We make small motors, mouldings and circuit assemblies for model-aircraft firms, and now want a complete craft of our own. It is a 65 mm guarded quadcopter, flown indoors through video goggles by beginners and club racers.

1. Volume: 10,000 a year.
2. Size: 65 mm between diagonal rotor axes. It must fit a case pocket of 92 x 92 x 50 mm.
3. Mass ready to fly: 40 g at most.
4. Full thrust at least 2.5 times the weight. It must hover for 2.5 minutes on one 3.8 V, 300 mAh cell.
5. It carries a bought digital video unit: a 30 x 30 mm board with holes on a 25.5 mm square, drawing 5 W at 5 V; a camera with a 12.4 mm square body and an 8.2 mm barrel; and an antenna in a 4.6 mm soft sleeve.
6. The pilot sets the camera by hand anywhere from level to 40° up, and it stays there in flight.
7. Cells are sticks 6.0 to 6.8 mm thick, up to 10.8 mm wide and about 55 mm long, with a 12.2 mm wide socket cap behind, ribbed on top. They change without tools and must not shift at 10 g.
8. Rings guard the propellers. Common spares must fit: 31 mm propellers for a 1.0 mm shaft, and motors held by three M1.4 screws on a 6.6 mm circle.
9. It survives a 2 m drop onto a hard floor. Pulling off a bent propeller must not harm the motor.
10. Use is indoors, at 5 to 35 °C, with dust but no rain. Control is on 2.4 GHz.
11. It is a middle-priced product: cost matters, but weight matters more. Work that our own lines can do should stay with us.
12. We wind coils, stamp, mould plastics and rubber, die-cast, turn, mill, bend sheet and assemble boards. Suppliers cover other castings, springs, magnets, bearings, plating, cables and cells.

The designer's answer:

**What the brief comes down to**

1. **Mass and thrust.** The video unit weighs about 9 g and the cell 8 g, so 23 of the 40 g remain for everything else. At 40 g, a ratio of 2.5 asks 25 g of thrust from each rotor. I aim for 35 g, where hover takes 35 / 4 = 8.8 g each.

2. **The drop.** 0.035 kg x 9.81 x 2 m = 0.69 J. Stopped within 3 mm, that averages 230 N. Thin walls cannot resist this rigidly, so the structure has to flex.

**Fitting a 30 mm board among four propellers**

3. **Turn the boards 45°.** The rotor axes lie 32.5 mm from the centre. Set square, the video board's corners reach 21.2 mm along the diagonals, while the propellers come in to 32.5 - 15.4 = 17.1 mm. The corners would cover 4.1 mm of each disc. Turned, the board's flat edge stands at 15.0 mm and clears the disc by 2.1 mm. The screw posts then fall between the guards, 18.0 mm from the centre.

4. **Cell below, camera above.** The cell runs nose to tail under the boards and leaves under the rear bridge. A cell on top would compete with the camera's swing and the antenna, and would load the canopy in a crash.

**A frame that bends**

5. **One moulding in PP.** Guards, bridges, motor seats, posts and cell cradle are one piece. A carbon plate with separate guards is stiffer, but adds parts, screws and joints at each ring. PA6 is about a quarter denser than PP, and would turn a 3.2 g frame into 4.0 g.

6. **Sections.** The guards are 3.6 mm tall and about 0.8 mm thick, flared to an 18.1 mm rim radius. The tip gap is about 1.2 mm. Each guard carries its motor on three curved struts, about 1.3 mm wide and 1.6 mm deep at mid-span. The bridges are 0.9 mm wide and bowed, so an end blow bends them.

7. **Holding any cell.** The bay is 11 x 7 mm. A silicone pad presses the cell onto three straps, squeezed by 0.4 mm on a 6.0 mm cell and 1.2 mm on a 6.8 mm one. I estimate 2.5 N and 16 N. A finger under the rear bridge meets the rib on the cell's cap, so the cell stops where the craft balances.

**Rotors at 65,000 rpm**

8. **Direct-drive outer-rotor motor, made by us.** A 27,000 rpm/V winding gives 60 / (2π x 27,000) = 0.35 mN m/A, or 1.8 mN m at 5 A. At 65,000 rpm it needs 2.4 V plus about 0.6 V for the warm winding's resistance at 5 A. That is all that a cell sagging to 3 V gives before fuse, leads and transistors take their share, so full speed is missed there and the winding must be matched anew. There is no reducer. An inner rotor in the same 9.7 mm would have its air gap at about 2.8 mm radius in place of 3.5 mm, and 1.6 times less torque for its length.

9. **Stator and bell.** Ten 0.2 mm sheets carry nine teeth. Twelve magnets run 0.15 mm outside them, in a steel ring with a 0.4 mm wall. An aluminium cap centres ring and shaft.

10. **Bronze bushes.** Even a 1 x 3 mm ball bearing is wider than the 2.8 mm tube inside the stator. Two flanged sintered bushes fit, and rub at π x 1.0 mm x 65,000 / 60 = 3.4 m/s. An E-clip and a hard washer under the base keep the shaft in when a propeller is pulled.

11. **Propellers.** They are 30.8 mm in diameter with 22.9 mm pitch and three blades, in two hands so that torques cancel. PA6 blades 0.7 to 0.8 mm thick can be moulded and take knocks. The bore grips the shaft by 0.02 to 0.08 mm.

**Camera, antenna and canopy**

12. **Friction tilt.** A PA6 cradle holds the camera between two canopy tabs, clamped by two screws on spring washers. Even if its 3.5 g acted 3 mm from the pivot, that would make 0.1 mN m, or 1 mN m at 10 g. A detent would give only fixed steps. The canopy ends the travel at 3° down and 47° up.

13. **Canopy.** It is PA6 with a 0.95 mm roof, held by three screws. The antenna's sleeve is pinched in a seat at the back, and an eye holds its tail so that it cannot be levered out.

**Power, boards and wires**

14. **Current.** Four motors at 5 A plus 1.5 A for video make 21.5 A. The cell is rated 300 mAh x 75C = 22.5 A and the plug 30 A. The flight board carries controller, gyro, receiver, four motor bridges and the 5 V converter. I estimate 16 A as its lasting current, with 21.5 A for seconds only. Without a fuse, a lead shorted in a crash could start a fire: a cell that sags from 3.8 V to 3 V at 21.5 A has about 37 mΩ, and would drive about 100 A through the short. A 20 A chip fuse therefore lies on the plug, in the plus lead. Its estimated 2 mΩ take 0.04 V at 21.5 A.

15. **Soft mounts.** Silicone grommets carry the flight board and dampers carry the video board, both slid into open corner slots.

16. **Wires.** Each motor has three leads to a keyed plug under the board. The battery leads are 20 AWG, looped so that the plug pulls straight back. Four wires run to the video unit. Both coaxial leads have slack for lifting the canopy. The control aerial is a 31 mm quarter wave.

**Making**

- Frame: injection moulded in two plates without slides. Hoops and straps therefore lie apart along the cell.
- Canopy and cradle: injection moulded with slides for windows, screw holes and hooks.
- Propellers: injection moulded, with gauged bores.
- Motor base and bell cap: turned, milled and anodised. Rotor ring: turned and blackened.
- Stator sheets: stamped in a progressive die, then bonded, epoxy coated and wound.
- Terminal and flight boards: etched and routed; the flight board is also populated.
- Grommets, dampers and cell pad: moulded in silicone of 45 Shore A, in tools that part along their axes. Bought, they would take 90,000 mouldings a year from our lines.
- Bought: video unit, cell, magnets, bushes, shafts, clips, screws, fuse and connectors.

**Assembly and service**

1. Build the stators and bells; balance the bells.
2. Fit bushes, terminal board and stator to each base, and solder the winding and leads from below. Insert the bell, then add washer and clip.
3. Push the pad into the frame and screw the motors on from below.
4. Solder fuse and battery leads to their plug, and bond and cover the fuse with epoxy. Lower the flight board on its grommets and plug in the motors.
5. Plug the harness into the video board, lower the board on its dampers and drive the rear screw.
6. Fit camera and antenna to the canopy. Connect both leads, lower it and drive three screws.
7. Press on the propellers, slide in the cell and plug it in.

A motor changes with three screws and one plug. The canopy lifts after three screws.

**Check against the brief**

- Volume: met; every made piece has a process suited to 10,000 craft a year.
- Size: met, 65 mm between diagonal axes and 82.2 x 82.2 x 44.7 mm, antenna included, against 92 x 92 x 50 mm.
- Mass: met, about 35 g against 40 g.
- Thrust: to be tested. An estimated 25 g a rotor gives 100 / 35 = 2.9 for seconds, if full speed is reached. At 35 °C the motors' heat limit leaves about 100 x 3.7 / 5 = 74 g for longer, or 2.1, which is below 2.5. The buyer must say how long full thrust has to last; beyond seconds, the motors need better cooling.
- Hover: missed on these estimates. At an estimated 7 A, 0.3 Ah lasts 154 s only if the cell is emptied; a tenth kept in reserve leaves 139 s, which misses. Propeller and winding must be matched anew so that the whole craft, with its 1.5 A for video, takes at most 0.27 Ah x 3600 / 150 s = 6.48 A, perhaps at the cost of full thrust.
- Video unit: fit met, with posts on its 25.5 mm square and 12.46 mm between the cradle's arms; the converter gives 3 A at 5 V against 1 A. How its heat leaves the canopy at 35 °C has to be worked out.
- Tilt: range met, -3° to 47°; holding to be tested.
- Cell: sizes met, 10.8 x 6.8 mm in 11 x 7 mm, and changed by hand. The 10 g hold needs 0.8 N and is to be tested with 6.0 mm cells.
- Guards and spares: met; a 31 mm propeller keeps about 1.1 mm of tip gap, the shaft is 1.0 mm, and the seat has three holes on a 6.6 mm circle. The small plugs that bought spare motors carry are rated well below 5 A, so their bare leads are soldered to the flight board instead. Each of its edges has three plated notches for them, which are reached with the video board off.
- Drop and propeller removal: to be tested, the drop also at 5 °C, where PP is most brittle. The clip's strength must first be reckoned against the tightest propeller's grip.
- Indoor use: to be tested. At 5 A I estimate 3.3 W x 22 K/W = 73 K of motor heating, which is hard on a PP seat if it lasts. At 35 °C that makes 108 °C. No sensor sits there, so the controllers reckon the heat from throttle and time, and ease the motors back, without stopping them, at a reckoned 80 °C. At 35 °C that leaves 3.7 A for good, where 1.5 W in the copper and 0.5 W in the iron make 2.0 W x 22 K/W = 44 K. Whether the PP seat keeps its screws tight at 80 °C isn't shown yet and needs a creep sum. Nothing seals the motors against dust.
- 2.4 GHz control: met by the built-in receiver; range to be tested.
- Cost: not costed.
- Work on our own lines: partly missed. Mouldings, rubber, motors and boards stay with us, but plug housings, which we could also mould, are bought. They must move to our lines, which adds tools. Their draft, and the hold and heating of 5 A contacts in them, have to be worked out first.

Weak spots that stay open: only friction stops the cell sliding backwards. A 2 m drop on the tail pulls it with 0.008 x 9.81 x 2 / 0.003 = 52 N against about 7 N, so the frame needs a catch behind the cap. The stack screws have no hard stop, so driver torque must protect the rubber. The rear screw bears on its damper alone. Bush life at this speed is unproven, and must be shown in dust before release.

The fuse is to be tested: warm from flight, it must carry 21.5 A for seconds but open on a short.

**Too little hover time**

The model below has neither the newly matched propeller and winding, nor the cell's catch, nor plug housings of our own. The hover current holds up its release, and so do the trials of fuse and motor heat and the other open points above; whether the bought housings do is still to be asked of the buyer.

design.py (build123d, millimetres) builds the pieces and their assembly, and ends with product, the parts list, where each made piece names the folder of its shop programs. Its other words: bodies: what moves as one, the first standing still; joins: how the copies of a body hold; joints: a tree, each at 0 in the pose drawn; holds_by: the pair that keeps a setting, or hand, or load; stops: copies that meet at the end of a range; cables: drawn only; order: each copy with the way it comes from, and how far; show: about six seconds of the product at work; yearly: how many are made in a year; spec: the ratings, loads, sizes and flows of such a product; drives: what moves each axis; balances: it walks, flies, swims or balances; tolerances: datums, sizes and fits that matter, by piece. Part 1 of 2:

FILE: design.py
"""65 mm guarded one-cell FPV quadcopter with a digital video unit. The nose points to -y, the craft's left side to +x."""
import functools
import math

from build123d import *


# ---- layout
WHEELBASE = 65.0
ARM = WHEELBASE / 2 / math.sqrt(2)
STACK = 25.5  # the standard whoop hole square, turned 45 degrees
POST = STACK / math.sqrt(2)
POSTS = [(0, -POST), (POST, 0), (-POST, 0), (0, POST)]
# name, bearing from the centre, spin (+1 anticlockwise from above), angle of the first blade
ROTORS = [("rear right", 135, -1, 65), ("front right", 225, 1, 62), ("rear left", 45, 1, 112), ("front left", 315, -1, 24)]

# ---- frame
GUARD_IN, GUARD_OUT, GUARD_RIM = 16.55, 17.35, 18.1  # radii
GUARD_FOOT, GUARD_FLARE, GUARD_TOP = 11.4, 13.5, 15.0
DECK = 14.4  # top of the posts' bosses and ties, and the parting of the mould
RIB = 0.9
SEAT_FOOT, SEAT_TOP, SEAT_R, SEAT_LOBE, SEAT_HOLE = 0.5, 1.5, 3.2, 1.55, 3.5
MOTOR_PCD, MOTOR_SCREW, MOTOR_PITCH, MOTOR_CLEAR, MOTOR_SCREW_L = 6.6, 1.4, 0.3, 1.6, 2.5  # the standard seat of 07xx motors: three M1.4 on a 6.6 circle
STRUT_TOP_W, STRUT_FOOT_W, STRUT_ROOT_W, STRUT_FLARE = 1.5, 1.22, 2.5, 12.5  # it widens from radius STRUT_FLARE to its seat
BOWL_FLOOR_R = 4.9  # the struts' upper faces lie on a ball, from this radius to the guard's foot
STRUT_LOWER = [(5.2, SEAT_FOOT), (12.8, 3.8), (17.7, GUARD_FOOT)]  # an arc through (radius, height)
BRIDGE_SPAN, BRIDGE_END, BRIDGE_MID, REAR_BRIDGE_END, REAR_BRIDGE_MID = 5.8, 27.4, 26.3, 26.6, 27.6
BOSS_D, BOSS_FOOT, CUP_D, CUP_FLOOR = 5.8, 11.7, 4.5, 14.0
POST_D, POST_TOP, PILOT_D, PILOT_FLOOR = 2.9, 17.6, 1.1, 13.6
STRUT_BLEND, BRIDGE_FLARE = 1.3, 0.3  # where they meet the guards

# ---- battery: 1S 300 mAh stick with a two-pin cap, which takes its plug from behind
CELL_W, CELL_H, CELL_FOOT, CELL_FRONT, CELL_BACK = 10.0, 6.4, 1.3, -29.4, 26.0
CELL_TOP, CELL_MID = CELL_FOOT + CELL_H, CELL_FOOT + CELL_H / 2
CAP_W, CAP_H, CAP_L, CAP_LAP = 12.2, 7.2, 8.2, 2.5
PLUG_W, PLUG_L, PLUG_H, PLUG_NOSE, NOSE_W, NOSE_H = 6.4, 5.5, 5.2, 3.5, 5.0, 2.8
PLUG_FACE = CELL_BACK + CAP_L
FUSE_W, FUSE_L, FUSE_H, FUSE_AT = 1.6, 3.2, 1.1, (-1.6, PLUG_FACE + 3.3, CELL_MID + PLUG_H / 2)  # it lies on the plug, in the plus lead

# ---- battery cradle, for cells of 6.0 to 6.8 by up to 10.8
BAY_W, BAY_H, STRAP, STRAP_W, RAIL_TOP, RAMP = 11.0, 7.0, 0.8, 2.2, 2.6, 0.5
BAY_TOP, BAY_FOOT, HOOP_W = CELL_FOOT + BAY_H, CELL_FOOT - RIB, BAY_W + 2 * STRAP + 0.3
HOOP_Y, HOOP_TAB, HOOP_TAB_FOOT, HANGER_AT, HANGER_FOOT = 8.7, 1.7, 4.6, (9.75, 12.2), 8.2
LOW_STRAPS, PAD_Y = (-5.4, 1.8, 13.7), 7.9  # the cell lies on these straps, and the pad presses between the last two
# the pad presses a 6.4 cell with about 8 N (2.5 N a 6.0, 16 N a 6.8), and holds it against a pull of about 7 N
PAD_D, PAD_H, PAD_DOME, PAD_PRESS, PAD_NECK, PAD_BARB = 6.4, 3.2, 5.0, 0.8, 2.6, 3.4
PAD_SEAT, PAD_HOOP_W = CELL_TOP - PAD_PRESS + PAD_H, PAD_D + 0.6 + 2 * STRAP
STOP_Y, STOP_W, STOP_L, CAP_RIB_W, CAP_RIB_H = 29.3, 1.6, 2.0, 2.0, 1.4  # a finger under the rear bridge stops the rib on the cap where the craft balances

# ---- 0702 motor, heights from the floor
SHAFT_D, SHAFT_FOOT, SHAFT_L, SHIM = 1.0, 0.2, 15.0, 0.1
CLIP_FOOT, CLIP_D, CLIP_T, CLIP_MOUTH, GROOVE_D, GROOVE_W = 0.6, 1.95, 0.2, 0.58, 0.8, 0.24  # E-clip and groove of DIN 6799, size 0.8
PILOT_FOOT, BASE_PILOT_D, FLANGE_TOP, BASE_LOBE, BASE_R = 1.1, 3.3, 3.0, 1.4, 2.2
LEDGE_D, LEDGE_TOP, NECK_D, NECK_FLAT, STATOR_FOOT, TUBE_D, TUBE_TOP, TUBE_BORE = 4.2, 3.25, 3.5, 1.5, 5.2, 2.8, 8.15, 2.0
BUSH_L, BUSH_FLANGE_D, BUSH_FLANGE = 1.5, 2.6, 0.15
TERMINAL_D, TERMINAL_T, TERMINAL_TAB, TERMINAL_TAB_W, TERMINAL_PITCH, LEAD_HOLE, WINDING_HOLE = 9.4, 0.8, 7.0, 5.4, 1.5, 0.8, 0.8
LEAD_PADS = [(-5.9, k * TERMINAL_PITCH) for k in (-1, 0, 1)]  # on the tab, outside the bell
WINDING_R, WINDING_ENDS = 3.25, (300, 180, 60)  # one in each gap between the base's lobes, where the iron reaches it from below
TEETH, POLES, SHEETS, SHEET, COAT = 9, 12, 10, 0.2, 0.08
STATOR_D, YOKE_R, TOOTH_W, SHOE_R, SLOT_MOUTH, SLOT_CORNER, BOND = 7.0, 1.85, 0.7, 3.1, 0.5, 0.18, 0.04
COIL_IN, COIL_OUT, COIL_RISE = 2.0, 2.85, 0.6
BELL_D, RING_BORE, RING_FOOT, RING_TOP, RING_PRESS = 9.7, 8.9, 4.5, 8.5, 0.025
AIR_GAP, MAGNET_H, MAGNET_W = 0.15, 2.8, 1.7
SPIGOT_FOOT, CAP_BORE, CAP_UNDER, CAP_TOP, CAP_HUB_D, CAP_CHAMFER = 7.6, 8.0, 8.4, 9.1, 3.0, 0.25
COMB_D, COMB_H, COMB_GAP = 8.8, 0.5, MAGNET_W + 0.04  # the cap's teeth, which space the magnets
SHAFT_HOLE, KNURL_D, LEAD_IN = SHAFT_D, 1.08, 0.12  # the shaft's ground end slides through the cap's drilled hole, and only its knurl bites
WINDOW_IN, WINDOW_OUT, SPOKE_W, WINDOW_CORNER = 2.15, 4.0, 1.7, 0.55
FLUTE_IN, FLUTE_OUT, FLUTE_DEPTH = 2.85, 4.0, 0.35

# ---- propeller, 30.8 mm x 22.9 mm pitch
PROP_D, PROP_PITCH, BLADES = 30.8, 22.9, 3
HUB_D, HUB_FOOT, HUB_TOP, HUB_WALL, HUB_BOSS_D = 7.0, 11.0, 16.0, 1.0, 2.9
PROP_BORE, PROP_GUIDE, PROP_GRIP = 0.96, 1.02, 13.1  # 0.04 tight above the height PROP_GRIP, so that damp nylon still grips
PROP_BORE_BAND = [-0.04, 0.02]
BLADE = [(2.6, 3.4, 0.0, 12.9, 0.8), (5.0, 5.0, 0.3, 13.1, 0.75), (8.0, 6.6, 0.6, 13.3, 0.72), (11.5, 5.8, 0.3, 13.6, 0.7), (15.5, 4.0, -0.2, 14.0, 0.7)]
BLADE_STEEPEST, BLADE_LAND, BLADE_CAMBER = 40, 0.35, 0.05

# ---- stack; the boards' own x points to the front left, their y to the rear left
BOARD_TURN = -45
FLIGHT_Z, FLIGHT_T, FLIGHT_EAR, FLIGHT_WAIST = 14.9, 1.0, 15.1, 13.3
NOTCH_R, NOTCH_SINK = 0.5, 0.25
PIN_PITCH, PIN_FROM_EDGE, PIN_FIRST, PIN_D, PIN_HOLE = 1.27, 1.1, 5.4, 0.55, 0.75
JACK_W, JACK_T, JACK_L, SHROUD_WALL, SHROUD_FLOOR, SHROUD_H = 3.9, 1.5, 3.6, 0.5, 0.7, 3.2  # a motor's plug and its socket under the board
HARNESS_X, HARNESS_MOUTH, HARNESS_SOCKET_H, HARNESS_HEAD = -0.5, 11.0, 1.8, 1.2  # the video unit's socket, on its underside
# holes for the battery lead (plus, minus), the video harness (5 V, ground, transmit, receive) and the control antenna
BATTERY_PADS, BATTERY_HOLE = [(-11.5, 9.2), (-9.2, 11.5)], 1.5
HARNESS_PADS, AERIAL_PAD, WIRE_HOLE = [(-12.2, 3.0 - 1.3 * k) for k in range(4)], (12.2, -2.6), 0.5
VIDEO_Z, VIDEO_T, VIDEO_SIDE = 19.6, 0.8, 30.0
VIDEO_TOP = VIDEO_Z + VIDEO_T
COAX_AT, COAX_SOCKET_D = (-0.6, -13.7), 1.7
RUBBER_D, GROMMET_WAIST, DAMPER_WAIST, FORK_MOUTH, GROMMET_TOP = 4.4, 3.6, 3.2, 2.6, 17.8
SQUEEZE = 0.3  # the screws press each end of a damper in by this
STACK_SCREW, STACK_SCREW_L, REAR_SCREW_L, WASHER_HEAD_D, STACK_CLEAR = 1.4, 10.0, 9.0, 3.8, 1.6

# ---- canopy
WALL = 0.95
FOOT, EAR_TOP, EAR_R, NOSE_Y, SEAT_POCKET_D = 23.2, 24.4, 2.75, -20.4, 4.3
# y, height of the crown, crease (x, z), middle of the flank (x, z), height of the flank at x = FLANK_X
HOOD = [(-21.0, 41.5, 9.6, 40.8, 11.3, 39.0, 37.2), (-9.0, 42.3, 7.4, 41.8, 10.2, 38.9, 35.9), (0.0, 42.1, 4.9, 41.4, 8.9, 37.0, 32.6),
        (8.0, 40.8, 3.1, 40.3, 7.9, 35.1, 29.2), (15.0, 38.2, 2.3, 37.8, 7.5, 31.4, 22.6), (23.5, 34.7, 2.2, 34.3, 7.5, 25.8, 14.6)]
FLANK_X = 13.0
FACE = [(NOSE_Y, 24.0), (-17.5, 25.8), (-14.9, 28.0), (-12.9, 30.4), (-11.5, 33.0), (-10.4, 37.0), (-9.2, 41.5), (-8.8, 43.0)]  # y, z
SKIRT_AT, SKIRT_LEAN, SKIRT_TOP = 21.8, 0.23, 28.8  # the skirt's plane: x - y at the foot, and its loss for each mm of height
SIDE_AT, SIDE_TAPER, SIDE_LEAN = 12.8, 0.2, 0.1
BACK_Y, BACK_AT = 21.9, 23.7
TAB_IN, TAB_OUT, TAB_FRONT, TAB_BACK, TAB_FOOT = 6.95, 8.05, -6.7, -1.4, 29.1
PIVOT_Y, PIVOT_Z, PIVOT_HEAD = -4.1, 31.3, 0.95
PIVOT_SCREW, PIVOT_SCREW_L, PIVOT_HOLE, PIVOT_PILOT, SPRING_WASHER = 1.2, 4.0, 1.4, 1.0, 0.3
SIDE_WINDOW = [(-8.2, 42.0, 0), (-10.8, 32.0, 3.0), (-10.8, SKIRT_TOP, 2.2), (-6.2, SKIRT_TOP, 3.0), (-2.6, 30.1, 3.0), (0.0, 33.4, 2.0), (0.1, 42.0, 0)]  # y, z, radius
SIDE_HEM = [(-8.0, 27.2), (-5.0, 27.3), (-1.2, 28.6), (1.5, 30.4), (3.4, 31.2), (5.6, 30.7), (8.2, 29.3), (11.4, 27.4), (18.0, 26.0)]
FRONT_WINDOW = [(3.45, 27.7, 0.2), (4.4, 32.0, 6.0), (4.85, 37.0, 3.0), (4.7, 41.0, 0.3)]  # x, z, radius
BROW, SHOULDER = 41.2, (7.4, -9.0, 41.6)
# height, then the plan of the cheek rib: inner foot, window edge, ridge, outer foot
CHEEK = [(25.0, (2.5, -17.6), (2.6, -18.3), (3.0, -18.3), (3.3, -17.6)), (27.5, (3.0, -15.0), (3.2, -16.1), (4.4, -16.1), (5.3, -14.9)),
         (30.0, (3.4, -12.8), (3.5, -14.6), (5.1, -14.6), (6.6, -12.8)), (33.0, (4.0, -11.1), (4.1, -12.9), (5.8, -13.0), (7.6, -11.1)),
         (36.5, (4.5, -10.1), (4.6, -10.9), (6.4, -11.3), (7.8, -10.1)), (39.2, (6.4, -9.4), (6.5, -9.7), (7.2, -9.7), (7.6, -9.4))]
HORN_BASE, HORN_TIP, HORN_FOOT, HORN_TOP = [(0.8, 2.9), (5.0, 2.4), (4.7, 8.5), (1.1, 9.4)], (4.2, 7.0), 39.0, 43.3
RIDGE_W, RIDGE_H = 0.8, 0.35
VENTS = [[(5.2, 4.0), (5.1, 7.9), (9.4, 5.3), (10.2, 1.5)], [(3.7, 10.4), (3.6, 13.2), (8.4, 10.7), (8.7, 7.8)], [(3.5, 14.9), (3.4, 17.6), (7.8, 14.9), (8.1, 12.3)]]
LEG_AT, LEG_W, LEG_TOP = 20.3, 1.4, 31.0

# ---- camera, its own y along the view, from the pivot
TILT, TILT_MIN, TILT_MAX = 17, -3, 47
LENS_D, LENS_FRONT, GLASS_D = 8.2, -7.9, 3.4
CAMERA_W, CAMERA_FACE, CAMERA_BACK, CAMERA_TOP, CAMERA_COVER_W = 12.4, 1.9, 5.5, 9.3, 7.0
CRADLE_FRONT, CRADLE_H, CRADLE_WALL, CRADLE_SEAT = -4.6, 11.4, 0.7, -1.2
HOOK_W, HOOK_IN, HOOK_CATCH, HOOK_END, BARB = 6.0, CAMERA_W / 2 + 0.03, CAMERA_BACK + 0.1, CAMERA_BACK + 1.3, 0.38
CRADLE_CHIN = 0.9  # deeper below the lens, so that its front edge stops the tilt on the canopy's cheeks

# ---- video antenna, its own z along the rod, from the sleeve's shoulder
ANTENNA_AT, ANTENNA_RISE = (0, 21.1, 40.6), 29
SLEEVE_D, SLEEVE_L, STEM_D, STEM_L, WHIP_D, WHIP_L, SOCKET_Y = 4.6, 9.0, 3.0, 5.1, 0.55, 2.8, 14.2
SLEEVE_PINCH, TAIL_D, TAIL_L = 0.3, 3.0, 4.0  # the seat squeezes the soft sleeve, whose tail grips the lead
EYE_WALL, EYE_PINCH = 1.2, 0.1  # a plate under the roof stops the sleeve, and its eye holds the tail and passes the lead's plug
SOCKET_FACE = Plane((0, SOCKET_Y, 37), x_dir=(1, 0, 0), z_dir=(0, 1, 0.03))
ANTENNA = Plane(ANTENNA_AT, x_dir=(1, 0, 0), z_dir=(0, math.cos(math.radians(ANTENNA_RISE)), math.sin(math.radians(ANTENNA_RISE))))
EYE_BACK = ANTENNA.from_local_coords((0, -SLEEVE_D / 2, -SLEEVE_L)).Y
EYE_Z = ANTENNA_AT[2] - (ANTENNA_AT[1] - EYE_BACK + EYE_WALL / 2) * math.tan(math.radians(ANTENNA_RISE))

# ---- wires, over their insulation
LEAD_D, POWER_D, SIGNAL_D, COAX_D = 0.8, 1.5, 0.5, 0.8  # motor leads of 28 AWG; battery leads of thin-walled 20 AWG, 0.52 mm2

BELOW = (Align.CENTER, Align.CENTER, Align.MAX)
ABOVE = (Align.CENTER, Align.CENTER, Align.MIN)
CORNERS = [(1, 1), (-1, 1), (-1, -1), (1, -1)]


def polar(radius, degrees):
    return radius * math.cos(math.radians(degrees)), radius * math.sin(math.radians(degrees))


def outline(points):
    """A face through (x, y) or (x, y, corner radius)."""
    with BuildSketch(mode=Mode.PRIVATE) as sketch:
        with BuildLine():
            Polyline([p[:2] for p in points], close=True)
        make_face()
        for x, y, radius in (p for p in points if len(p) > 2 and p[2]):
            fillet(sketch.vertices().sort_by_distance((x, y, 0))[0], radius)
    face = sketch.face()
    return face if face.normal_at().Z > 0 else -face


def turned(points):
    """A solid of revolution about z through (radius, z) or (radius, z, corner radius)."""
    with BuildPart(mode=Mode.PRIVATE) as part:
        with BuildSketch(Plane.XZ):
            add(outline(points))
        revolve(axis=Axis.Z)
    return part.part


def drafted(plane, sizes, height, lean):
    """A rectangle (x, y, width, depth) on a plane, run up or down by height; each side leans in by lean."""
    x, y, width, depth = sizes
    with BuildPart(mode=Mode.PRIVATE) as part:
        for level, less in ((0, 0), (height, 2 * lean)):
            with BuildSketch(plane.offset(level)):
                with Locations((x, y)):
                    Rectangle(width - less, depth - less)
        loft(ruled=True)
    return part.part


# ================================================================ frame
def guard_bore():
    """The bell mouth of a guard, from its foot up."""
    with BuildLine(mode=Mode.PRIVATE) as line:
        Line((GUARD_IN, GUARD_FOOT), (GUARD_IN + 0.05, GUARD_FLARE))
        RadiusArc((GUARD_IN + 0.05, GUARD_FLARE), (GUARD_RIM - 0.55, GUARD_TOP), 1.8)
    return line.edges()


@functools.cache
def rotor_room():
    """The bowl inside a guard, down to the struts and the motor seat."""
    foot, head = (BOWL_FLOOR_R, SEAT_TOP), (GUARD_IN, GUARD_FOOT)
    centre = (math.hypot(*head) ** 2 - math.hypot(*foot) ** 2) / (2 * (GUARD_FOOT - SEAT_TOP))
    with BuildPart(mode=Mode.PRIVATE) as room:
        with BuildSketch(Plane.XZ):
            with BuildLine():
                RadiusArc(foot, head, -math.dist(foot, (0, centre)))
                add(guard_bore())
                Polyline((GUARD_RIM - 0.55, GUARD_TOP), (0, GUARD_TOP), (0, SEAT_TOP), foot)
            make_face()
        revolve(axis=Axis.Z)
    return room.part.rotate(Axis.Z, 60)


@functools.cache
def stack_room():
    """The funnel under the boards, down to the tops of the battery cradle's hoops."""
    with BuildPart(mode=Mode.PRIVATE) as room:
        add(turned([(0, BAY_TOP + STRAP), (11.6, BAY_TOP + STRAP), (14.1, DECK), (0, DECK)]))
        with Locations((0, 0, PAD_SEAT + RIB)):
            Box(2 * POST, POST, DECK, align=(Align.CENTER, Align.MIN, Align.MAX), mode=Mode.SUBTRACT)
    return room.part


def over_bay(front, back, top, width=HOOP_W):
    """A drafted block across the battery cradle, from that height down."""
    return drafted(Plane.XY.offset(top), (0, (front + back) / 2, width, back - front), BAY_FOOT - top, 0.01 * top)


def hoop_gaps():
    """The openings between the battery cradle's two hoops, and behind the rear one."""
    spans = ((STRAP_W / 2 - HOOP_Y, PAD_Y - PAD_HOOP_W / 2), (PAD_Y + PAD_HOOP_W / 2, LOW_STRAPS[-1] + STRAP_W / 2 + 0.15))
    return [drafted(Plane.XY.offset(DECK), (0, (front + back) / 2, HOOP_W + 0.45, back - front + 0.2), -DECK, 0.2) for front, back in spans]


@functools.cache
def guard():
    """One guard with three struts and its motor seat; the first strut points along +x."""
    with BuildPart(mode=Mode.PRIVATE) as strut:
        with BuildSketch(Plane.XZ):
            with BuildLine():
                ThreePointArc(STRUT_LOWER)
                Polyline(STRUT_LOWER[-1], (GUARD_RIM - 0.15, DECK + 0.1), (4.0, DECK + 0.1), (4.0, SEAT_FOOT), STRUT_LOWER[0])
            make_face()
        extrude(amount=STRUT_ROOT_W, both=True)
        for z, width in ((0, STRUT_FOOT_W), (GUARD_TOP, STRUT_TOP_W)):
            with BuildSketch(Plane.XY.offset(z)):
                with BuildLine():
                    root = (width + STRUT_ROOT_W - STRUT_FOOT_W) / 2
                    for s in (1, -1):
                        TangentArc((STRUT_FLARE, s * width / 2), (MOTOR_PCD / 2, s * root), tangent=(-1, 0))
                    Line((MOTOR_PCD / 2, root), (MOTOR_PCD / 2, -root))
                    Polyline((STRUT_FLARE, width / 2), (GUARD_RIM, width / 2), (GUARD_RIM, -width / 2), (STRUT_FLARE, -width / 2))
                make_face()
        loft(ruled=True, mode=Mode.INTERSECT)
    with BuildPart(mode=Mode.PRIVATE) as part:
        with BuildSketch(Plane.XZ):
            with BuildLine():
                Polyline((GUARD_RIM, DECK), (GUARD_RIM, GUARD_TOP), (GUARD_IN - 0.3, GUARD_TOP), (GUARD_IN - 0.3, GUARD_FOOT), (GUARD_OUT, GUARD_FOOT), (GUARD_OUT + 0.07, GUARD_FLARE))
                RadiusArc((GUARD_OUT + 0.07, GUARD_FLARE), (GUARD_RIM, DECK), 1.1)
            make_face()
        revolve(axis=Axis.Z)
        with BuildSketch(Plane.YZ.offset(GUARD_IN - 0.8), mode=Mode.PRIVATE) as blend:
            with BuildLine():
                half, low = STRUT_TOP_W / 2 - 0.1, GUARD_FOOT - STRUT_BLEND
                for s in (1, -1):
                    TangentArc((s * (half + STRUT_BLEND), GUARD_FOOT + 0.1), (s * half, low), tangent=(-s, -0.3))
                    Line((s * (half + STRUT_BLEND), GUARD_FOOT + 0.1), (0, GUARD_FOOT + 0.5))
                Line((half, low), (-half, low))
            make_face()
        web = extrude(blend.sketch, amount=1.3, dir=(1, 0, 0), mode=Mode.PRIVATE)
        with PolarLocations(0, 3):
            add([strut.part, web])
        add(rotor_room(), mode=Mode.SUBTRACT)
        with BuildSketch(Plane.XY.offset(SEAT_FOOT)) as seat:
            Circle(SEAT_R)
            with PolarLocations(MOTOR_PCD / 2, 3):
                Circle(SEAT_LOBE)
            fillet([v for v in seat.vertices() if abs(math.hypot(v.X, v.Y) - SEAT_R) < 0.01], 1.5)
        extrude(amount=SEAT_TOP - SEAT_FOOT)
        Cylinder(SEAT_HOLE / 2, 2 * SEAT_TOP, mode=Mode.SUBTRACT)
        with PolarLocations(MOTOR_PCD / 2, 3):
            Cylinder(MOTOR_CLEAR / 2, 2 * SEAT_TOP, mode=Mode.SUBTRACT)
    return part.part


def bridge(end, middle):
    """A bowed bar between two guards, across +y."""
    with BuildPart(mode=Mode.PRIVATE) as part:
        for z, half in ((GUARD_FOOT, RIB / 2 - 0.05), (GUARD_TOP, RIB / 2)):
            with BuildSketch(Plane.XY.offset(z)):
                with BuildLine():
                    root = half + BRIDGE_FLARE
                    for s in (-1, 1):
                        ThreePointArc((-BRIDGE_SPAN - 1, end + s * root), (0, middle + s * half), (BRIDGE_SPAN + 1, end + s * root))
                    for x in (-BRIDGE_SPAN - 1, BRIDGE_SPAN + 1):
                        Line((x, end - root), (x, end + root))
                make_face()
        loft(ruled=True)
        for x in (-ARM, ARM):
            add(turned([(0, 0), (GUARD_IN + 0.3, 0), (GUARD_IN + 0.3, GUARD_FLARE), (GUARD_RIM - 0.3, GUARD_TOP), (0, GUARD_TOP)]).moved(Pos(x, ARM)), mode=Mode.SUBTRACT)
    return part.part


def post():
    """A screw post on +y, with the cup for its grommet and a tie to each of the two guards."""
    reach = math.hypot(ARM, ARM - POST) - GUARD_OUT + 0.3
    with BuildPart(mode=Mode.PRIVATE) as part:
        for side in (-1, 1):
            add(drafted(Plane((0, 0, DECK), x_dir=(side * ARM, ARM - POST, 0), z_dir=(0, 0, 1)), (reach / 2, 0, reach, RIB), BOSS_FOOT - DECK, 0.04))
        add(turned([(0, BOSS_FOOT), (BOSS_D / 2 - 0.05, BOSS_FOOT), (BOSS_D / 2, DECK), (0, DECK)]))
        with Locations((0, 0, CUP_FLOOR)):
            Cylinder(CUP_D / 2, 1, align=ABOVE, mode=Mode.SUBTRACT)
        add(turned([(0, CUP_FLOOR), (POST_D / 2, CUP_FLOOR), (POST_D / 2 - 0.05, POST_TOP - 0.2), (POST_D / 2 - 0.2, POST_TOP), (0, POST_TOP)]))
        add(turned([(0, BOSS_FOOT), (BOSS_D / 2 - RIB, BOSS_FOOT), (BOSS_D / 2 - RIB - 0.05, PILOT_FLOOR - 0.7), (0, PILOT_FLOOR - 0.7)]), mode=Mode.SUBTRACT)
        add(turned([(0, PILOT_FLOOR), (PILOT_D / 2 - 0.03, PILOT_FLOOR), (PILOT_D / 2 + 0.02, POST_TOP - 0.2), (PILOT_D / 2 + 0.15, POST_TOP), (0, POST_TOP)]), mode=Mode.SUBTRACT)
    return part.part.moved(Pos(0, POST))


def cell_stop():
    """The finger under the rear bridge; any cell that the bay takes passes under it."""
    return drafted(Plane.XY.offset(DECK), (0, STOP_Y - STOP_L / 2 + 0.03, STOP_W, STOP_L + 0.06), BAY_TOP + 0.1 - DECK, 0.07)


def battery_cradle():
    """Two rails with three straps under the cell and two hoops over it, hung from the guards; the rear hoop is a channel that seats the pad.
    Straps and hoops lie apart along the cell, so that they draw, and each edge that its nose meets is a ramp."""
    inner, front, back = BAY_W / 2, -HOOP_Y - STRAP_W / 2, LOW_STRAPS[-1] + STRAP_W / 2
    with BuildPart(mode=Mode.PRIVATE) as part:
        for sx, sy in CORNERS:
            foot, head = Vector(sx * (inner + STRAP / 2), sy * HOOP_Y), Vector(sx * HANGER_AT[0], sy * HANGER_AT[1])
            run = (head - foot).length
            with BuildPart(mode=Mode.PRIVATE) as hanger:
                with BuildSketch(Plane(foot, x_dir=head - foot, z_dir=(head - foot).cross(Vector(0, 0, 1)))):
                    add(outline([(0, RAIL_TOP + 1.5), (run, HANGER_FOOT), (run, DECK), (0, DECK)]))
                extrude(amount=RIB, both=True)
                add(drafted(Plane(foot + Vector(0, 0, DECK), x_dir=head - foot, z_dir=(0, 0, 1)), (run / 2, 0, run + 0.5, RIB + 0.15), -DECK, 0.15), mode=Mode.INTERSECT)
            add(hanger.part)
        add(stack_room(), mode=Mode.SUBTRACT)
        add(over_bay(front - HOOP_TAB, front + STRAP_W + 0.3, BAY_TOP + STRAP))
        add(drafted(Plane.XY.offset(HOOP_TAB_FOOT), (0, front - HOOP_TAB, 2 * BAY_W, 2 * HOOP_TAB), -HOOP_TAB_FOOT, -0.05), mode=Mode.SUBTRACT)
        add(over_bay(PAD_Y - PAD_HOOP_W / 2 - 0.3, PAD_Y + PAD_HOOP_W / 2 + 0.3, PAD_SEAT + RIB))
        add(hoop_gaps(), mode=Mode.SUBTRACT)
        add(drafted(Plane.XY.offset(BAY_TOP), (0, PAD_Y, BAY_W, PAD_HOOP_W - 2 * STRAP), PAD_SEAT - BAY_TOP, 0.03), mode=Mode.SUBTRACT)
        with Locations((0, PAD_Y, PAD_SEAT)):
            Cylinder(PAD_NECK / 2, RIB, align=ABOVE, mode=Mode.SUBTRACT)
        add(over_bay(front + 1, back, RAIL_TOP, HOOP_W - 0.04))
        with BuildSketch(Plane.XZ):
            add(outline([(-inner - 0.08, 0), (inner + 0.08, 0), (inner, BAY_TOP), (-inner, BAY_TOP)]))
        extrude(amount=back + 1, both=True, mode=Mode.SUBTRACT)
        with BuildSketch(Plane.YZ):
            for y in (front + STRAP_W, PAD_Y - PAD_HOOP_W / 2 + STRAP, PAD_Y + PAD_HOOP_W / 2):
                add(outline([(y + 0.15, BAY_TOP - 0.1), (y + 0.15, BAY_TOP + RAMP + 0.15), (y - RAMP - 0.1, BAY_TOP - 0.1)]))
        extrude(amount=inner - 0.1, both=True, mode=Mode.SUBTRACT)
        with BuildSketch():
            add(outline([(-inner, back - 2 * RAMP), (inner, back - 2 * RAMP), (inner + RAMP, back), (-inner - RAMP, back)]))
        extrude(amount=RAIL_TOP, mode=Mode.SUBTRACT)
        with BuildSketch(Plane.YZ):
            for y in LOW_STRAPS:
                a, b = y - STRAP_W / 2, y + STRAP_W / 2 - 0.1
                add(outline([(a, BAY_FOOT), (b, BAY_FOOT), (b, CELL_FOOT - RAMP), (b - 2 * RAMP, CELL_FOOT), (a, CELL_FOOT)]))
        extrude(amount=inner + STRAP - 0.1, both=True)
    return part.part


@functools.cache
def make_frame():
    with BuildPart() as frame:
        with PolarLocations(WHEELBASE / 2, 4, start_angle=45):
            add(guard())
        with PolarLocations(0, 3, start_angle=90, angular_range=270):
            add(bridge(BRIDGE_END + 0.4, BRIDGE_MID))
        add(bridge(REAR_BRIDGE_END - 0.4, REAR_BRIDGE_MID))
        with PolarLocations(0, 4):
            add(post())
        add([battery_cradle(), cell_stop()])
    return frame.part


# ================================================================ canopy
def skirt_plane(side, inset=0.0):
    normal = Vector(side, -1, SKIRT_LEAN).normalized()
    return Plane(Vector(side * SKIRT_AT / 2, -SKIRT_AT / 2, FOOT) - normal * inset, x_dir=(1, side, 0), z_dir=normal)


def side_plane(side, inset=0.0):
    normal = Vector(side, SIDE_TAPER, SIDE_LEAN).normalized()
    return Plane(Vector(side * SIDE_AT, 0, FOOT) - normal * inset, z_dir=normal)


def along_skirt(at):
    """An upright plane parallel to the left skirt, at that distance from the centre; its x runs from the nose to the left ear."""
    return Plane((at / math.sqrt(2), -at / math.sqrt(2), 0), x_dir=(1, 1, 0), z_dir=(1, -1, 0))


@functools.cache
def hood(inset=0.0):
    """Roof and flanks, lofted along y, behind the concave face and inside the skirts; inset gives the room under them."""
    with BuildPart(mode=Mode.PRIVATE) as part:
        for y, crown, crease_x, crease_z, flank_x, flank_z, hem in HOOD:
            crease, flank, low = (crease_x - 0.42 * inset, crease_z - inset), (flank_x, flank_z - 1.48 * inset), (FLANK_X + 2, hem - 2.3 - 1.5 * inset)
            with BuildSketch(Plane.XZ.offset(-y)):
                with BuildLine():
                    ThreePointArc((-crease[0], crease[1]), (0, crown - inset), crease)
                    for s in (1, -1):
                        ThreePointArc((s * crease[0], crease[1]), (s * flank[0], flank[1]), (s * low[0], low[1]))
                    Polyline(low, (low[0], 5), (-low[0], 5), (-low[0], low[1]))
                make_face()
        loft()
        with BuildSketch(Plane.YZ):
            with BuildLine():
                face = [(y + inset * (0.6 + 0.4 * min(k / 4, 1)), z - inset * max(0.85 - 0.17 * k, 0.1)) for k, (y, z) in enumerate(FACE)]
                Spline(face)
                Polyline(face[-1], (BACK_Y + inset, face[-1][1]), (BACK_Y + inset, FOOT - 2 * inset), (face[0][0], FOOT - 2 * inset), face[0])
            make_face()
        extrude(amount=20, both=True, mode=Mode.INTERSECT)
        for side in (1, -1):
            split(bisect_by=skirt_plane(side, inset), keep=Keep.BOTTOM)
            split(bisect_by=side_plane(side, 1.2 * inset), keep=Keep.BOTTOM)
    return part.part


def rear_leg(top, foot, width):
    """What lies under a line from the hood's side, at height top, down to the left ear's level, foot mm further out."""
    with BuildPart(mode=Mode.PRIVATE) as part:
        with BuildSketch(Plane((LEG_AT / 2, LEG_AT / 2, 0), x_dir=(1, -1, 0), z_dir=(-1, -1, 0))):
            add(outline([(-0.7, FOOT), (foot, FOOT), (foot, EAR_TOP - 0.1), (-0.7, top)]))
        extrude(amount=width / 2, both=True)
    return part.part


@functools.cache
def canopy_skin():
    """The canopy's outside as one solid."""
    with BuildPart(mode=Mode.PRIVATE) as wing:
        with BuildSketch(along_skirt(13.4)):
            add(outline([(3.0, FOOT), (STACK / 2, FOOT), (STACK / 2, EAR_TOP), (10.5, EAR_TOP), (8.1, SKIRT_TOP, 1.0), (3.0, SKIRT_TOP)]))
        extrude(amount=3)
        split(bisect_by=skirt_plane(1), keep=Keep.BOTTOM)
        with Locations((POST, 0, FOOT)):
            Cylinder(EAR_R, EAR_TOP - FOOT, align=ABOVE)
        add(rear_leg(LEG_TOP, 11.6, LEG_W))
    with BuildPart(mode=Mode.PRIVATE) as cheek:
        for z, *plan in CHEEK:
            with BuildSketch(Plane.XY.offset(z)):
                add(outline(plan))
        loft()
    with BuildPart(mode=Mode.PRIVATE) as horn:
        for z, size in ((HORN_FOOT - 1, 1.2), (HORN_TOP, 0.17)):
            with BuildSketch(Plane.XY.offset(z)):
                add(outline([(HORN_TIP[0] + (x - HORN_TIP[0]) * size, HORN_TIP[1] + (y - HORN_TIP[1]) * size) for x, y in HORN_BASE]))
        loft(ruled=True)
    with BuildPart(mode=Mode.PRIVATE) as ridge:
        add(hood().moved(Pos(0, 0, RIDGE_H)))
        add(drafted(Plane.XY.offset(30), (0, 2.9, RIDGE_W + 0.3, 22.8), 15, 0.15), mode=Mode.INTERSECT)
    with BuildPart(mode=Mode.PRIVATE) as part:
        add(hood())
        for side in (1, -1):
            split(bisect_by=Plane((side * BACK_AT, 0, FOOT + 8), z_dir=(side, 1, 0.03)), keep=Keep.BOTTOM)
            split(bisect_by=Plane((side * SHOULDER[0], *SHOULDER[1:]), z_dir=(side * 0.55, -0.6, 0.6)), keep=Keep.BOTTOM)
        with BuildSketch(Plane.XY.offset(FOOT)):
            nose = SKIRT_AT + NOSE_Y + 0.1
            add(outline([(-nose, NOSE_Y + 0.05, 3.0), (nose, NOSE_Y + 0.05, 3.0), (25, 3), (25, 25), (-25, 25), (-25, 3)]))
        extrude(amount=25, mode=Mode.INTERSECT)
        add(ridge.part)
        for one in (wing.part, cheek.part, horn.part):
            add(one)
            add(one.mirror(Plane.YZ))
    return part.part


@functools.cache
def canopy_room():
    """All that is open from below: the inside round the tabs, nose boss and antenna socket, the hem of the sides and the skirts' notches."""
    with BuildPart(mode=Mode.PRIVATE) as tab:
        with BuildSketch(Plane.YZ.offset(TAB_IN - 1)):
            add(outline([(-12, 43), (-12, 38.4), (TAB_FRONT - 0.05, 38.4, 0.5), (TAB_FRONT + 0.05, TAB_FOOT, 1.6), (TAB_BACK - 0.05, TAB_FOOT, 1.6), (TAB_BACK + 0.05, 36.5, 0.6), (0.3, 36.5), (0.4, 43)]))
        extrude(amount=4)
        with BuildSketch(Plane.XZ):
            add(outline([(TAB_IN, 28), (TAB_OUT, 28), (TAB_OUT, PIVOT_Z + 1.5), (TAB_OUT + 0.12, 43), (TAB_IN - 0.12, 43), (TAB_IN, PIVOT_Z + 1.5)]))
        extrude(amount=15, both=True, mode=Mode.INTERSECT)
    with BuildPart(mode=Mode.PRIVATE) as hem:
        with BuildSketch(Plane.YZ.offset(5)):
            with BuildLine():
                Spline(SIDE_HEM)
                Polyline(SIDE_HEM[-1], (SIDE_HEM[-1][0], FOOT - 1), (SIDE_HEM[0][0], FOOT - 1), SIDE_HEM[0])
            make_face()
        extrude(amount=12)
        split(bisect_by=side_plane(1, -0.03), keep=Keep.BOTTOM)
        with BuildSketch(along_skirt(12.8)):
            add(outline([(3.2, FOOT - 1), (3.2, 27.0), (8.4, 27.0), (9.6, FOOT - 1)]))
        extrude(amount=3)
        split(bisect_by=skirt_plane(1, WALL), keep=Keep.BOTTOM)
        with BuildSketch(along_skirt(13.0)):
            add(outline([(-4.6, FOOT - 1), (-4.6, FOOT), (-1.7, 23.8, 6.0), (5.05, 26.15), (9.3, FOOT), (9.3, FOOT - 1)]))
        extrude(amount=3.5)
        with BuildSketch(Plane((LEG_AT / 2, LEG_AT / 2, 0), x_dir=(1, -1, 0), z_dir=(-1, -1, 0))):
            add(outline([(-1.0, FOOT - 1), (9.0, FOOT - 1), (9.0, EAR_TOP - 0.5), (0.8, 28.2), (-1.0, 28.2)]))
        extrude(amount=LEG_W / 2 + 0.3, both=True)
    with BuildPart(mode=Mode.PRIVATE) as socket:
        with BuildSketch(ANTENNA.offset(-SLEEVE_L - 2)):
            with BuildLine():
                r = SLEEVE_D / 2 + 0.7
                ThreePointArc((-r, 0), (0, r), (r, 0))
                Polyline((r, 0), (r + 0.15, -8), (-r - 0.15, -8), (-r, 0))
            make_face()
        extrude(amount=SLEEVE_L + 5)
        split(bisect_by=SOCKET_FACE, keep=Keep.TOP)
    with BuildPart(mode=Mode.PRIVATE) as plate:
        with BuildSketch(across_view(EYE_BACK - 2 * EYE_WALL)):
            add(outline([(-2.4, EYE_Z - 2.9, 2.0), (2.4, EYE_Z - 2.9, 2.0), (2.55, 42), (-2.55, 42)]))
        extrude(amount=3 * EYE_WALL)
        add(drafted(Plane.XY.offset(42), (0, EYE_BACK - EYE_WALL / 2 - 0.05, 8, EYE_WALL + 0.15), -10, 0.1), mode=Mode.INTERSECT)
    with BuildPart(mode=Mode.PRIVATE) as part:
        add(hood(WALL))
        add(socket.part, mode=Mode.SUBTRACT)
        add(antenna_groove(-1))
        add(plate.part, mode=Mode.SUBTRACT)
        add(turned([(0, FOOT), (SEAT_POCKET_D / 2 + 0.8, FOOT), (SEAT_POCKET_D / 2 + 0.95, 30), (0, 30)]).moved(Pos(*POSTS[0])), mode=Mode.SUBTRACT)
        for mirrored in (False, True):
            add(tab.part.mirror(Plane.YZ) if mirrored else tab.part, mode=Mode.SUBTRACT)
            add(hem.part.mirror(Plane.YZ) if mirrored else hem.part)
    return part.part


@functools.cache
def side_window():
    """The left window round the tab, and the pivot hole; both run along x."""
    with BuildPart(mode=Mode.PRIVATE) as part:
        with BuildSketch(Plane.YZ.offset(TAB_OUT)):
            add(outline(SIDE_WINDOW))
        extrude(amount=25)
        with BuildSketch(Plane.YZ.offset(TAB_IN - 0.5)):
            add(outline(SIDE_WINDOW))
            with Locations((TAB_FRONT - 0.3, 38.1)):
                Rectangle(10, 12, align=(Align.MAX, Align.MAX), mode=Mode.INTERSECT)
        extrude(amount=2)
        with BuildSketch(Plane.YZ.offset(TAB_IN - 0.5)):
            with Locations((PIVOT_Y, PIVOT_Z)):
                Circle(PIVOT_HOLE / 2)
        extrude(amount=2)
    return part.part


@functools.cache
def front_window():
    with BuildPart(mode=Mode.PRIVATE) as part:
        for y, more in ((-7.0, 0.0), (-32.0, 0.3)):
            with BuildSketch(Plane.XZ.offset(-y)):
                half = [(x + more, z + more * ((z > 40) - (z < 28)), r) for x, z, r in FRONT_WINDOW]
                add(outline([*half, (0, BROW + 0.1 + more, 30), *[(-x, z, r) for x, z, r in reversed(half)]]))
        loft(ruled=True)
    return part.part


def antenna_groove(side):
    """Half of the antenna's seat: ahead of SOCKET_Y the roof lies on the sleeve (side -1), behind it a saddle carries it (side 1). Both pinch it, and both draw along z."""
    r = (SLEEVE_D - SLEEVE_PINCH) / 2
    with BuildPart(mode=Mode.PRIVATE) as part:
        with BuildSketch(ANTENNA.offset(-SLEEVE_L - 1)):
            with BuildLine():
                ThreePointArc((-r, 0), (0, side * r), (r, 0))
                Polyline((r, 0), (r + 0.08, -side * 5), (-r - 0.08, -side * 5), (-r, 0))
            make_face()
        extrude(amount=SLEEVE_L + 3)
        split(bisect_by=SOCKET_FACE, keep=Keep.TOP if side > 0 else Keep.BOTTOM)
    return part.part


def antenna_eye(reach=2 * EYE_WALL):
    """The upright slot that the slanted tail fills; it draws toward the front window."""
    slant, width = math.radians(ANTENNA_RISE), TAIL_D - EYE_PINCH
    height = width / math.cos(slant) + (EYE_WALL - 0.1) * math.tan(slant)
    with BuildPart(mode=Mode.PRIVATE) as part:
        with BuildSketch(Plane.XZ.offset(-EYE_BACK - 0.2)):
            with Locations((0, EYE_Z)):
                SlotOverall(height, width, rotation=90)
        extrude(amount=reach, taper=-0.6)
    return part.part


@functools.cache
def top_openings():
    """Vents, the antenna's saddle, screw holes and the nose's sunk screw seat; all are open from above."""
    with BuildPart(mode=Mode.PRIVATE) as part:
        add(antenna_groove(1))
        for side in (1, -1):
            for vent in VENTS:
                with BuildSketch(Plane.XY.offset(28.0)):
                    add(outline([(side * x, y, r) for (x, y), r in zip(vent, (0.3, 0.7, 0.3, 0.7))]))
                extrude(amount=12.5)
        with Locations(*[(x, y, FOOT) for x, y in POSTS[:3]]):
            Cylinder(STACK_CLEAR / 2, 2, align=ABOVE)
        add(turned([(0, EAR_TOP), (SEAT_POCKET_D / 2, EAR_TOP), (SEAT_POCKET_D / 2 + 0.1, 28), (0, 28)]).moved(Pos(*POSTS[0])))
    return part.part


@functools.cache
def make_canopy():
    with BuildPart() as canopy:
        add(canopy_skin())
        for opening in (canopy_room(), side_window(), side_window().mirror(Plane.YZ), front_window(), top_openings(), antenna_eye()):
            add(opening, mode=Mode.SUBTRACT)
    return canopy.part


# ================================================================ camera and antenna
def across_view(y):
    """The plane square to the camera's view at y; it extrudes toward the rear."""
    return Plane((0, y, 0), x_dir=(-1, 0, 0), z_dir=(0, 1, 0))


@functools.cache
def cradle_skin():
    """The cradle's outside, with a flat pad for each tab to clamp."""
    with BuildPart(mode=Mode.PRIVATE) as part:
        for y, less in ((CRADLE_FRONT, 0.3), (CAMERA_FACE, 0.1)):
            with BuildSketch(across_view(y)):
                with Locations((0, -CRADLE_CHIN / 2)):
                    RectangleRounded(2 * TAB_IN - less, CRADLE_H + CRADLE_CHIN - less, 0.6)
        loft(ruled=True)
        with BuildSketch(Plane.YZ):
            add(outline([(-1.5, -1.5, 1.2), (CAMERA_FACE, -1.7), (CAMERA_FACE, 1.7), (-1.5, 1.5, 1.2)]))
        extrude(amount=TAB_IN, both=True)
    return part.part


@functools.cache
def cradle_room():
    """Open to the rear: the bore that centres the lens barrel, and four pockets round it."""
    with BuildPart(mode=Mode.PRIVATE) as part:
        for sx, sz in CORNERS:
            more = CRADLE_CHIN * (sz < 0)
            add(drafted(across_view(CAMERA_FACE), (sx * 3.45, sz * 3.15 - more / 2, 4.7, 3.6 + more), CRADLE_FRONT + WALL - CAMERA_FACE, 0.07))
        with BuildSketch(across_view(CRADLE_FRONT)):
            Circle(LENS_D / 2 + CRADLE_WALL + 0.07)
        with BuildSketch(across_view(CAMERA_FACE)):
            Circle(LENS_D / 2 + CRADLE_WALL)
        loft(ruled=True, mode=Mode.SUBTRACT)
        with BuildSketch(Plane.YZ):
            r = LENS_D / 2
            add(outline([(CRADLE_FRONT, 0), (CRADLE_FRONT, r + 0.06), (CRADLE_SEAT, r - 0.02), (CAMERA_FACE - 0.3, r - 0.02), (CAMERA_FACE, r + 0.2), (CAMERA_FACE, 0)]))
        revolve(axis=Axis.Y)
    return part.part


def cradle_pilot(side, out=0.0):
    """The pivot screw's hole, through to the bore."""
    with BuildPart(mode=Mode.PRIVATE) as part:
        with BuildSketch(Plane.YZ.offset(side * (LENS_D / 2 - 0.2))):
            Circle(PIVOT_PILOT / 2)
        extrude(amount=side * (TAB_IN - LENS_D / 2 + 0.2 + out))
    return part.part


def cradle_hook():
    """The left of two arms that keep the camera from turning and snap behind its body."""
    out = TAB_IN - 0.05
    with BuildPart(mode=Mode.PRIVATE) as part:
        with BuildSketch():
            add(outline([(HOOK_IN, CAMERA_FACE), (out, CAMERA_FACE), (out - 0.06, HOOK_END), (HOOK_IN + 0.1, HOOK_END), (HOOK_IN - BARB, HOOK_CATCH + 0.25), (HOOK_IN - BARB, HOOK_CATCH), (HOOK_IN, HOOK_CATCH)]))
        extrude(amount=HOOK_W / 2, both=True)
        add(drafted(across_view(CAMERA_FACE), (0, 0, 3 * TAB_IN, HOOK_W), HOOK_END - CAMERA_FACE, 0.06), mode=Mode.INTERSECT)
    return part.part


def make_camera_cradle():
    with BuildPart() as cradle:
        add(cradle_skin())
        add([cradle_room(), cradle_pilot(1), cradle_pilot(-1)], mode=Mode.SUBTRACT)
        add([cradle_hook(), cradle_hook().mirror(Plane.YZ)])
    return cradle.part

def make_camera():
    with BuildPart() as camera:
        with BuildSketch(across_view(CAMERA_FACE)):
            RectangleRounded(CAMERA_W, CAMERA_W, 1.6)
            RectangleRounded(CAMERA_COVER_W, CAMERA_TOP, 1.2, align=(Align.CENTER, Align.MIN))
        extrude(amount=CAMERA_BACK - CAMERA_FACE)
        with Locations(*[(0, CAMERA_FACE, CAMERA_TOP - down) for down in (0.9, 1.8)]):  # seams of the cover over its lead
            Box(CAMERA_COVER_W - 1.5, 0.4, 0.3, mode=Mode.SUBTRACT)
        with BuildSketch(Plane.YZ):
            front, r = LENS_FRONT, LENS_D / 2
            add(outline([(CAMERA_FACE, 0), (CAMERA_FACE, r), (front + 0.3, r), (front, r - 0.3), (front, 3.2), (front + 0.3, 3.0), (front + 0.3, 2.3), (front + 0.15, 2.2),
                         (front + 0.15, 2.0), (front + 0.4, GLASS_D / 2), (front + 1.0, GLASS_D / 2), (front + 1.0, 0)]))
        revolve(axis=Axis.Y)
    return camera.part


def make_lens_glass():
    with BuildPart() as glass:
        with BuildSketch(Plane.YZ):
            with BuildLine():
                Polyline((LENS_FRONT + 0.05, 0), (LENS_FRONT + 1.0, 0), (LENS_FRONT + 1.0, GLASS_D / 2), (LENS_FRONT + 0.5, GLASS_D / 2))
                TangentArc((LENS_FRONT + 0.05, 0), (LENS_FRONT + 0.5, GLASS_D / 2), tangent=(0, 1))
            make_face()
        revolve(axis=Axis.Y)
    return glass.part


def make_antenna():
    with BuildPart() as antenna:
        tail = -SLEEVE_L - TAIL_L
        add(turned([(0, tail), (TAIL_D / 2 - 0.3, tail), (TAIL_D / 2, tail + 0.4), (TAIL_D / 2, -SLEEVE_L), (SLEEVE_D / 2 - 0.15, -SLEEVE_L), (SLEEVE_D / 2, -SLEEVE_L + 0.4),
                    (SLEEVE_D / 2, -0.2, 1.0), (STEM_D / 2, 0.4), (STEM_D / 2, STEM_L, 0.25), (0, STEM_L)]))
        with Locations((0, 0, STEM_L)):
            Cylinder(WHIP_D / 2, 2, align=BELOW, mode=Mode.SUBTRACT)
    return antenna.part


def make_antenna_tip():
    with BuildPart() as tip:
        add(turned([(0, STEM_L - 2), (WHIP_D / 2, STEM_L - 2), (WHIP_D / 2, STEM_L + WHIP_L, 0.1), (0, STEM_L + WHIP_L)]))
    return tip.part


# ================================================================ motor
def base_plan():
    with BuildSketch(mode=Mode.PRIVATE) as plan:
        Circle(BASE_R)
        with PolarLocations(MOTOR_PCD / 2, 3):
            Circle(BASE_LOBE)
        fillet([v for v in plan.vertices() if abs(math.hypot(v.X, v.Y) - BASE_R) < 0.01], 1.2)
    return plan.sketch


def make_motor_base():
    with BuildPart() as base:
        add(turned([(TUBE_BORE / 2, PILOT_FOOT), (BASE_PILOT_D / 2, PILOT_FOOT), (BASE_PILOT_D / 2, SEAT_TOP), (LEDGE_D / 2, SEAT_TOP), (LEDGE_D / 2, LEDGE_TOP), (NECK_D / 2, LEDGE_TOP),
                    (NECK_D / 2, STATOR_FOOT), (TUBE_D / 2, STATOR_FOOT), (TUBE_D / 2, TUBE_TOP - 0.15), (TUBE_D / 2 - 0.15, TUBE_TOP), (TUBE_BORE / 2, TUBE_TOP)]))
        with BuildSketch(Plane.XY.offset(SEAT_TOP)):
            add(base_plan())
            Circle(TUBE_BORE / 2, mode=Mode.SUBTRACT)
            with PolarLocations(MOTOR_PCD / 2, 3):
                Circle(MOTOR_SCREW / 2, mode=Mode.SUBTRACT)
        extrude(amount=FLANGE_TOP - SEAT_TOP)
        with Locations((-NECK_FLAT, 0, LEDGE_TOP)):  # the flat clocks the terminal board, and the winding's ends clock the stator to that
            Box(1, NECK_D, STATOR_FOOT - LEDGE_TOP, align=(Align.MAX, Align.CENTER, Align.MIN), mode=Mode.SUBTRACT)
    return base.part


def make_bush():
    """Flanged, with the flange's bearing face at z = 0 and the sleeve below."""
    with BuildPart() as bush:
        bore, outer = SHAFT_D / 2 + 0.015, TUBE_BORE / 2 + 0.01
        add(turned([(bore, BUSH_FLANGE), (BUSH_FLANGE_D / 2, BUSH_FLANGE), (BUSH_FLANGE_D / 2, 0), (outer, 0), (outer, 0.15 - BUSH_L), (outer - 0.1, -BUSH_L), (bore, -BUSH_L)]))
    return bush.part


def terminal_plan():
    with BuildSketch(mode=Mode.PRIVATE) as plan:
        Circle(TERMINAL_D / 2)
        RectangleRounded(TERMINAL_TAB, TERMINAL_TAB_W, 0.8, align=(Align.MAX, Align.CENTER))
        fillet([v for v in plan.vertices() if v.X < 0 and abs(math.hypot(v.X, v.Y) - TERMINAL_D / 2) < 0.01], 0.6)
        with BuildSketch(mode=Mode.SUBTRACT):
            Circle((NECK_D + 0.1) / 2)
            with Locations((-NECK_FLAT - 0.05, 0)):
                Rectangle(1, NECK_D, align=(Align.MAX, Align.CENTER), mode=Mode.SUBTRACT)
    return plan.sketch


def make_terminal_board():
    with BuildPart() as board:
        with BuildSketch():
            add(terminal_plan())
            with Locations(*LEAD_PADS):
                Circle(LEAD_HOLE / 2, mode=Mode.SUBTRACT)
            with Locations(*[polar(WINDING_R, end) for end in WINDING_ENDS]):
                Circle(WINDING_HOLE / 2, mode=Mode.SUBTRACT)
        extrude(amount=TERMINAL_T)
    return board.part


def slot_outline(coat=0.0):
    """One winding slot, about +x, from the yoke out through its mouth; with coat, what that leaves of it."""
    flank = lambda x: x * math.tan(math.pi / TEETH) - (TOOTH_W / 2 + coat) / math.cos(math.pi / TEETH)
    yoke, shoe, mouth = YOKE_R + coat, SHOE_R - coat, SLOT_MOUTH / 2 - coat
    half = [(yoke, flank(yoke), SLOT_CORNER - coat), (shoe - 0.1, flank(shoe - 0.1), SLOT_CORNER - coat), (shoe, mouth, SLOT_CORNER + coat), (STATOR_D / 2 + 0.3, mouth, SLOT_CORNER - coat)]
    return [(x, -y, r) for x, y, r in half] + half[::-1]


def stator_plan(outer, inner, coat=0.0):
    with BuildSketch(mode=Mode.PRIVATE) as plan:
        Circle(outer)
        Circle(inner, mode=Mode.SUBTRACT)
        with PolarLocations(0, TEETH, start_angle=180 / TEETH):
            add(outline(slot_outline(coat)), mode=Mode.SUBTRACT)
    return plan.sketch


def make_lamination():
    with BuildPart() as sheet:
        with BuildSketch():
            add(stator_plan(STATOR_D / 2, (TUBE_D + BOND) / 2))
        extrude(amount=SHEET)
    return sheet.part


def make_stator_coat():
    """The epoxy that lines the slots and covers the teeth's ends; bore and air gap are masked."""
    with BuildPart() as coat:
        with BuildSketch(Plane.XY.offset(-COAT)):
            add(stator_plan(STATOR_D / 2 - 0.1, NECK_D / 2 + 0.03, COAT))
        extrude(amount=SHEETS * SHEET + 2 * COAT)
        with BuildSketch():
            add(stator_plan(STATOR_D / 2, (TUBE_D + BOND) / 2))
        extrude(amount=SHEETS * SHEET, mode=Mode.SUBTRACT)
    return coat.part


def make_winding():
    """Nine coils of eight turns in delta, the ring of cross-overs under them, and the three ends that pass through the terminal board."""
    stack, turns = SHEETS * SHEET, 4
    step = (COIL_OUT - COIL_IN) / turns
    with BuildPart(mode=Mode.PRIVATE) as coil:
        for k in range(turns):
            width = 2 * (COIL_IN + k * step) * math.tan(math.pi / TEETH) - 0.08
            rise = COIL_RISE - 0.08 * (turns - 1 - k)
            with BuildSketch(Plane.YZ.offset(COIL_IN + k * step)):
                with Locations((0, stack / 2)):
                    RectangleRounded(min(width, 1.7), stack + 2 * rise, 0.5)
                    Rectangle(TOOTH_W + 2 * COAT, stack + 2 * COAT, mode=Mode.SUBTRACT)
            extrude(amount=step)
    with BuildPart() as winding:
        with PolarLocations(0, TEETH):
            add(coil.part)
        add(turned([(COIL_IN + 0.1, -COIL_RISE - 0.1), (COIL_IN + 0.6, -COIL_RISE - 0.1), (COIL_IN + 0.6, -0.25), (COIL_IN + 0.1, -0.25)]))
        for end in WINDING_ENDS:
            with BuildSketch(Plane.XZ.rotated((0, 0, end))):
                r, top, tip = WINDING_R, -COIL_RISE + 0.25, LEDGE_TOP - 0.3 - STATOR_FOOT
                add(outline([(COIL_IN + 0.3, top), (r + 0.22, top, 0.4), (r + 0.22, tip), (r - 0.22, tip), (r - 0.22, top - 0.3), (COIL_IN + 0.3, top - 0.3)]))
            extrude(amount=0.17, both=True)
    return winding.part


def make_rotor_ring():
    with BuildPart() as ring:
        with BuildSketch(Plane.XY.offset(RING_FOOT)):
            Circle(BELL_D / 2)
            Circle(RING_BORE / 2, mode=Mode.SUBTRACT)
        extrude(amount=RING_TOP - RING_FOOT)
    return ring.part


def make_magnet():
    with BuildPart() as magnet:
        with BuildSketch(Plane.XY.offset(SPIGOT_FOOT)):
            Circle((RING_BORE - BOND) / 2)
            Circle(STATOR_D / 2 + AIR_GAP, mode=Mode.SUBTRACT)
            Rectangle(BELL_D, MAGNET_W, align=(Align.MIN, Align.CENTER), mode=Mode.INTERSECT)
        extrude(amount=-MAGNET_H)
    return magnet.part


def bell_windows():
    with BuildSketch(mode=Mode.PRIVATE) as windows:
        Circle(WINDOW_OUT)
        Circle(WINDOW_IN, mode=Mode.SUBTRACT)
        with PolarLocations(WINDOW_OUT, 3):
            Rectangle(2 * WINDOW_OUT, SPOKE_W, mode=Mode.SUBTRACT)
        fillet(windows.vertices(), WINDOW_CORNER)
    return windows.sketch


def make_bell_cap():
    with BuildPart(mode=Mode.PRIVATE) as flute:  # the slot in each spoke is a 60 degree vee
        for depth, width in ((0, 2 * FLUTE_DEPTH * math.tan(math.radians(30))), (FLUTE_DEPTH - 0.05, 0.06)):
            with BuildSketch(Plane(((FLUTE_IN + FLUTE_OUT) / 2, 0, CAP_TOP - depth))):
                SlotCenterToCenter(FLUTE_OUT - FLUTE_IN, width)
        loft(ruled=True)
    with BuildPart() as cap:
        spigot, tip = (RING_BORE + RING_PRESS) / 2, SPIGOT_FOOT - COMB_H
        add(turned([(SHAFT_HOLE / 2, CAP_UNDER), (CAP_BORE / 2, CAP_UNDER), (CAP_BORE / 2, tip), (COMB_D / 2, tip), (COMB_D / 2, SPIGOT_FOOT), (spigot, SPIGOT_FOOT + LEAD_IN), (spigot, RING_TOP), (BELL_D / 2, RING_TOP),
                    (BELL_D / 2, CAP_TOP - CAP_CHAMFER), (BELL_D / 2 - CAP_CHAMFER, CAP_TOP), (CAP_HUB_D / 2, CAP_TOP), (CAP_HUB_D / 2, HUB_FOOT), (SHAFT_HOLE / 2, HUB_FOOT)]))
        with BuildSketch(Plane.XY.offset(CAP_UNDER)):
            add(bell_windows())
        extrude(amount=CAP_TOP - CAP_UNDER, mode=Mode.SUBTRACT)
        with PolarLocations(0, 3):
            add(flute.part, mode=Mode.SUBTRACT)
        with BuildSketch(Plane.XY.offset(tip)):
            with PolarLocations(CAP_BORE / 2, POLES):
                Rectangle(1.2, COMB_GAP)
        extrude(amount=COMB_H, mode=Mode.SUBTRACT)
    return cap.part


def make_shaft():
    with BuildPart() as shaft:
        with Locations((0, 0, SHAFT_FOOT)):
            Cylinder(SHAFT_D / 2, SHAFT_L, align=ABOVE)
        chamfer(shaft.edges().filter_by(GeomType.CIRCLE), LEAD_IN)
        with Locations((0, 0, CAP_UNDER + 0.1)):  # the straight knurl that drives the bell
            Cylinder(KNURL_D / 2, HUB_FOOT - CAP_UNDER - 0.3, align=ABOVE)
        add(washer(2 * SHAFT_D, GROOVE_D, GROOVE_W).moved(Pos(0, 0, CLIP_FOOT)), mode=Mode.SUBTRACT)
    return shaft.part


def washer(outer, bore, thick):
    with BuildPart(mode=Mode.PRIVATE) as ring:
        Cylinder(outer / 2, thick, align=ABOVE)
        Cylinder(bore / 2, thick, align=ABOVE, mode=Mode.SUBTRACT)
    return ring.part


def make_thrust_washer():
    return washer(2.2, SHAFT_D + 0.08, SHIM)
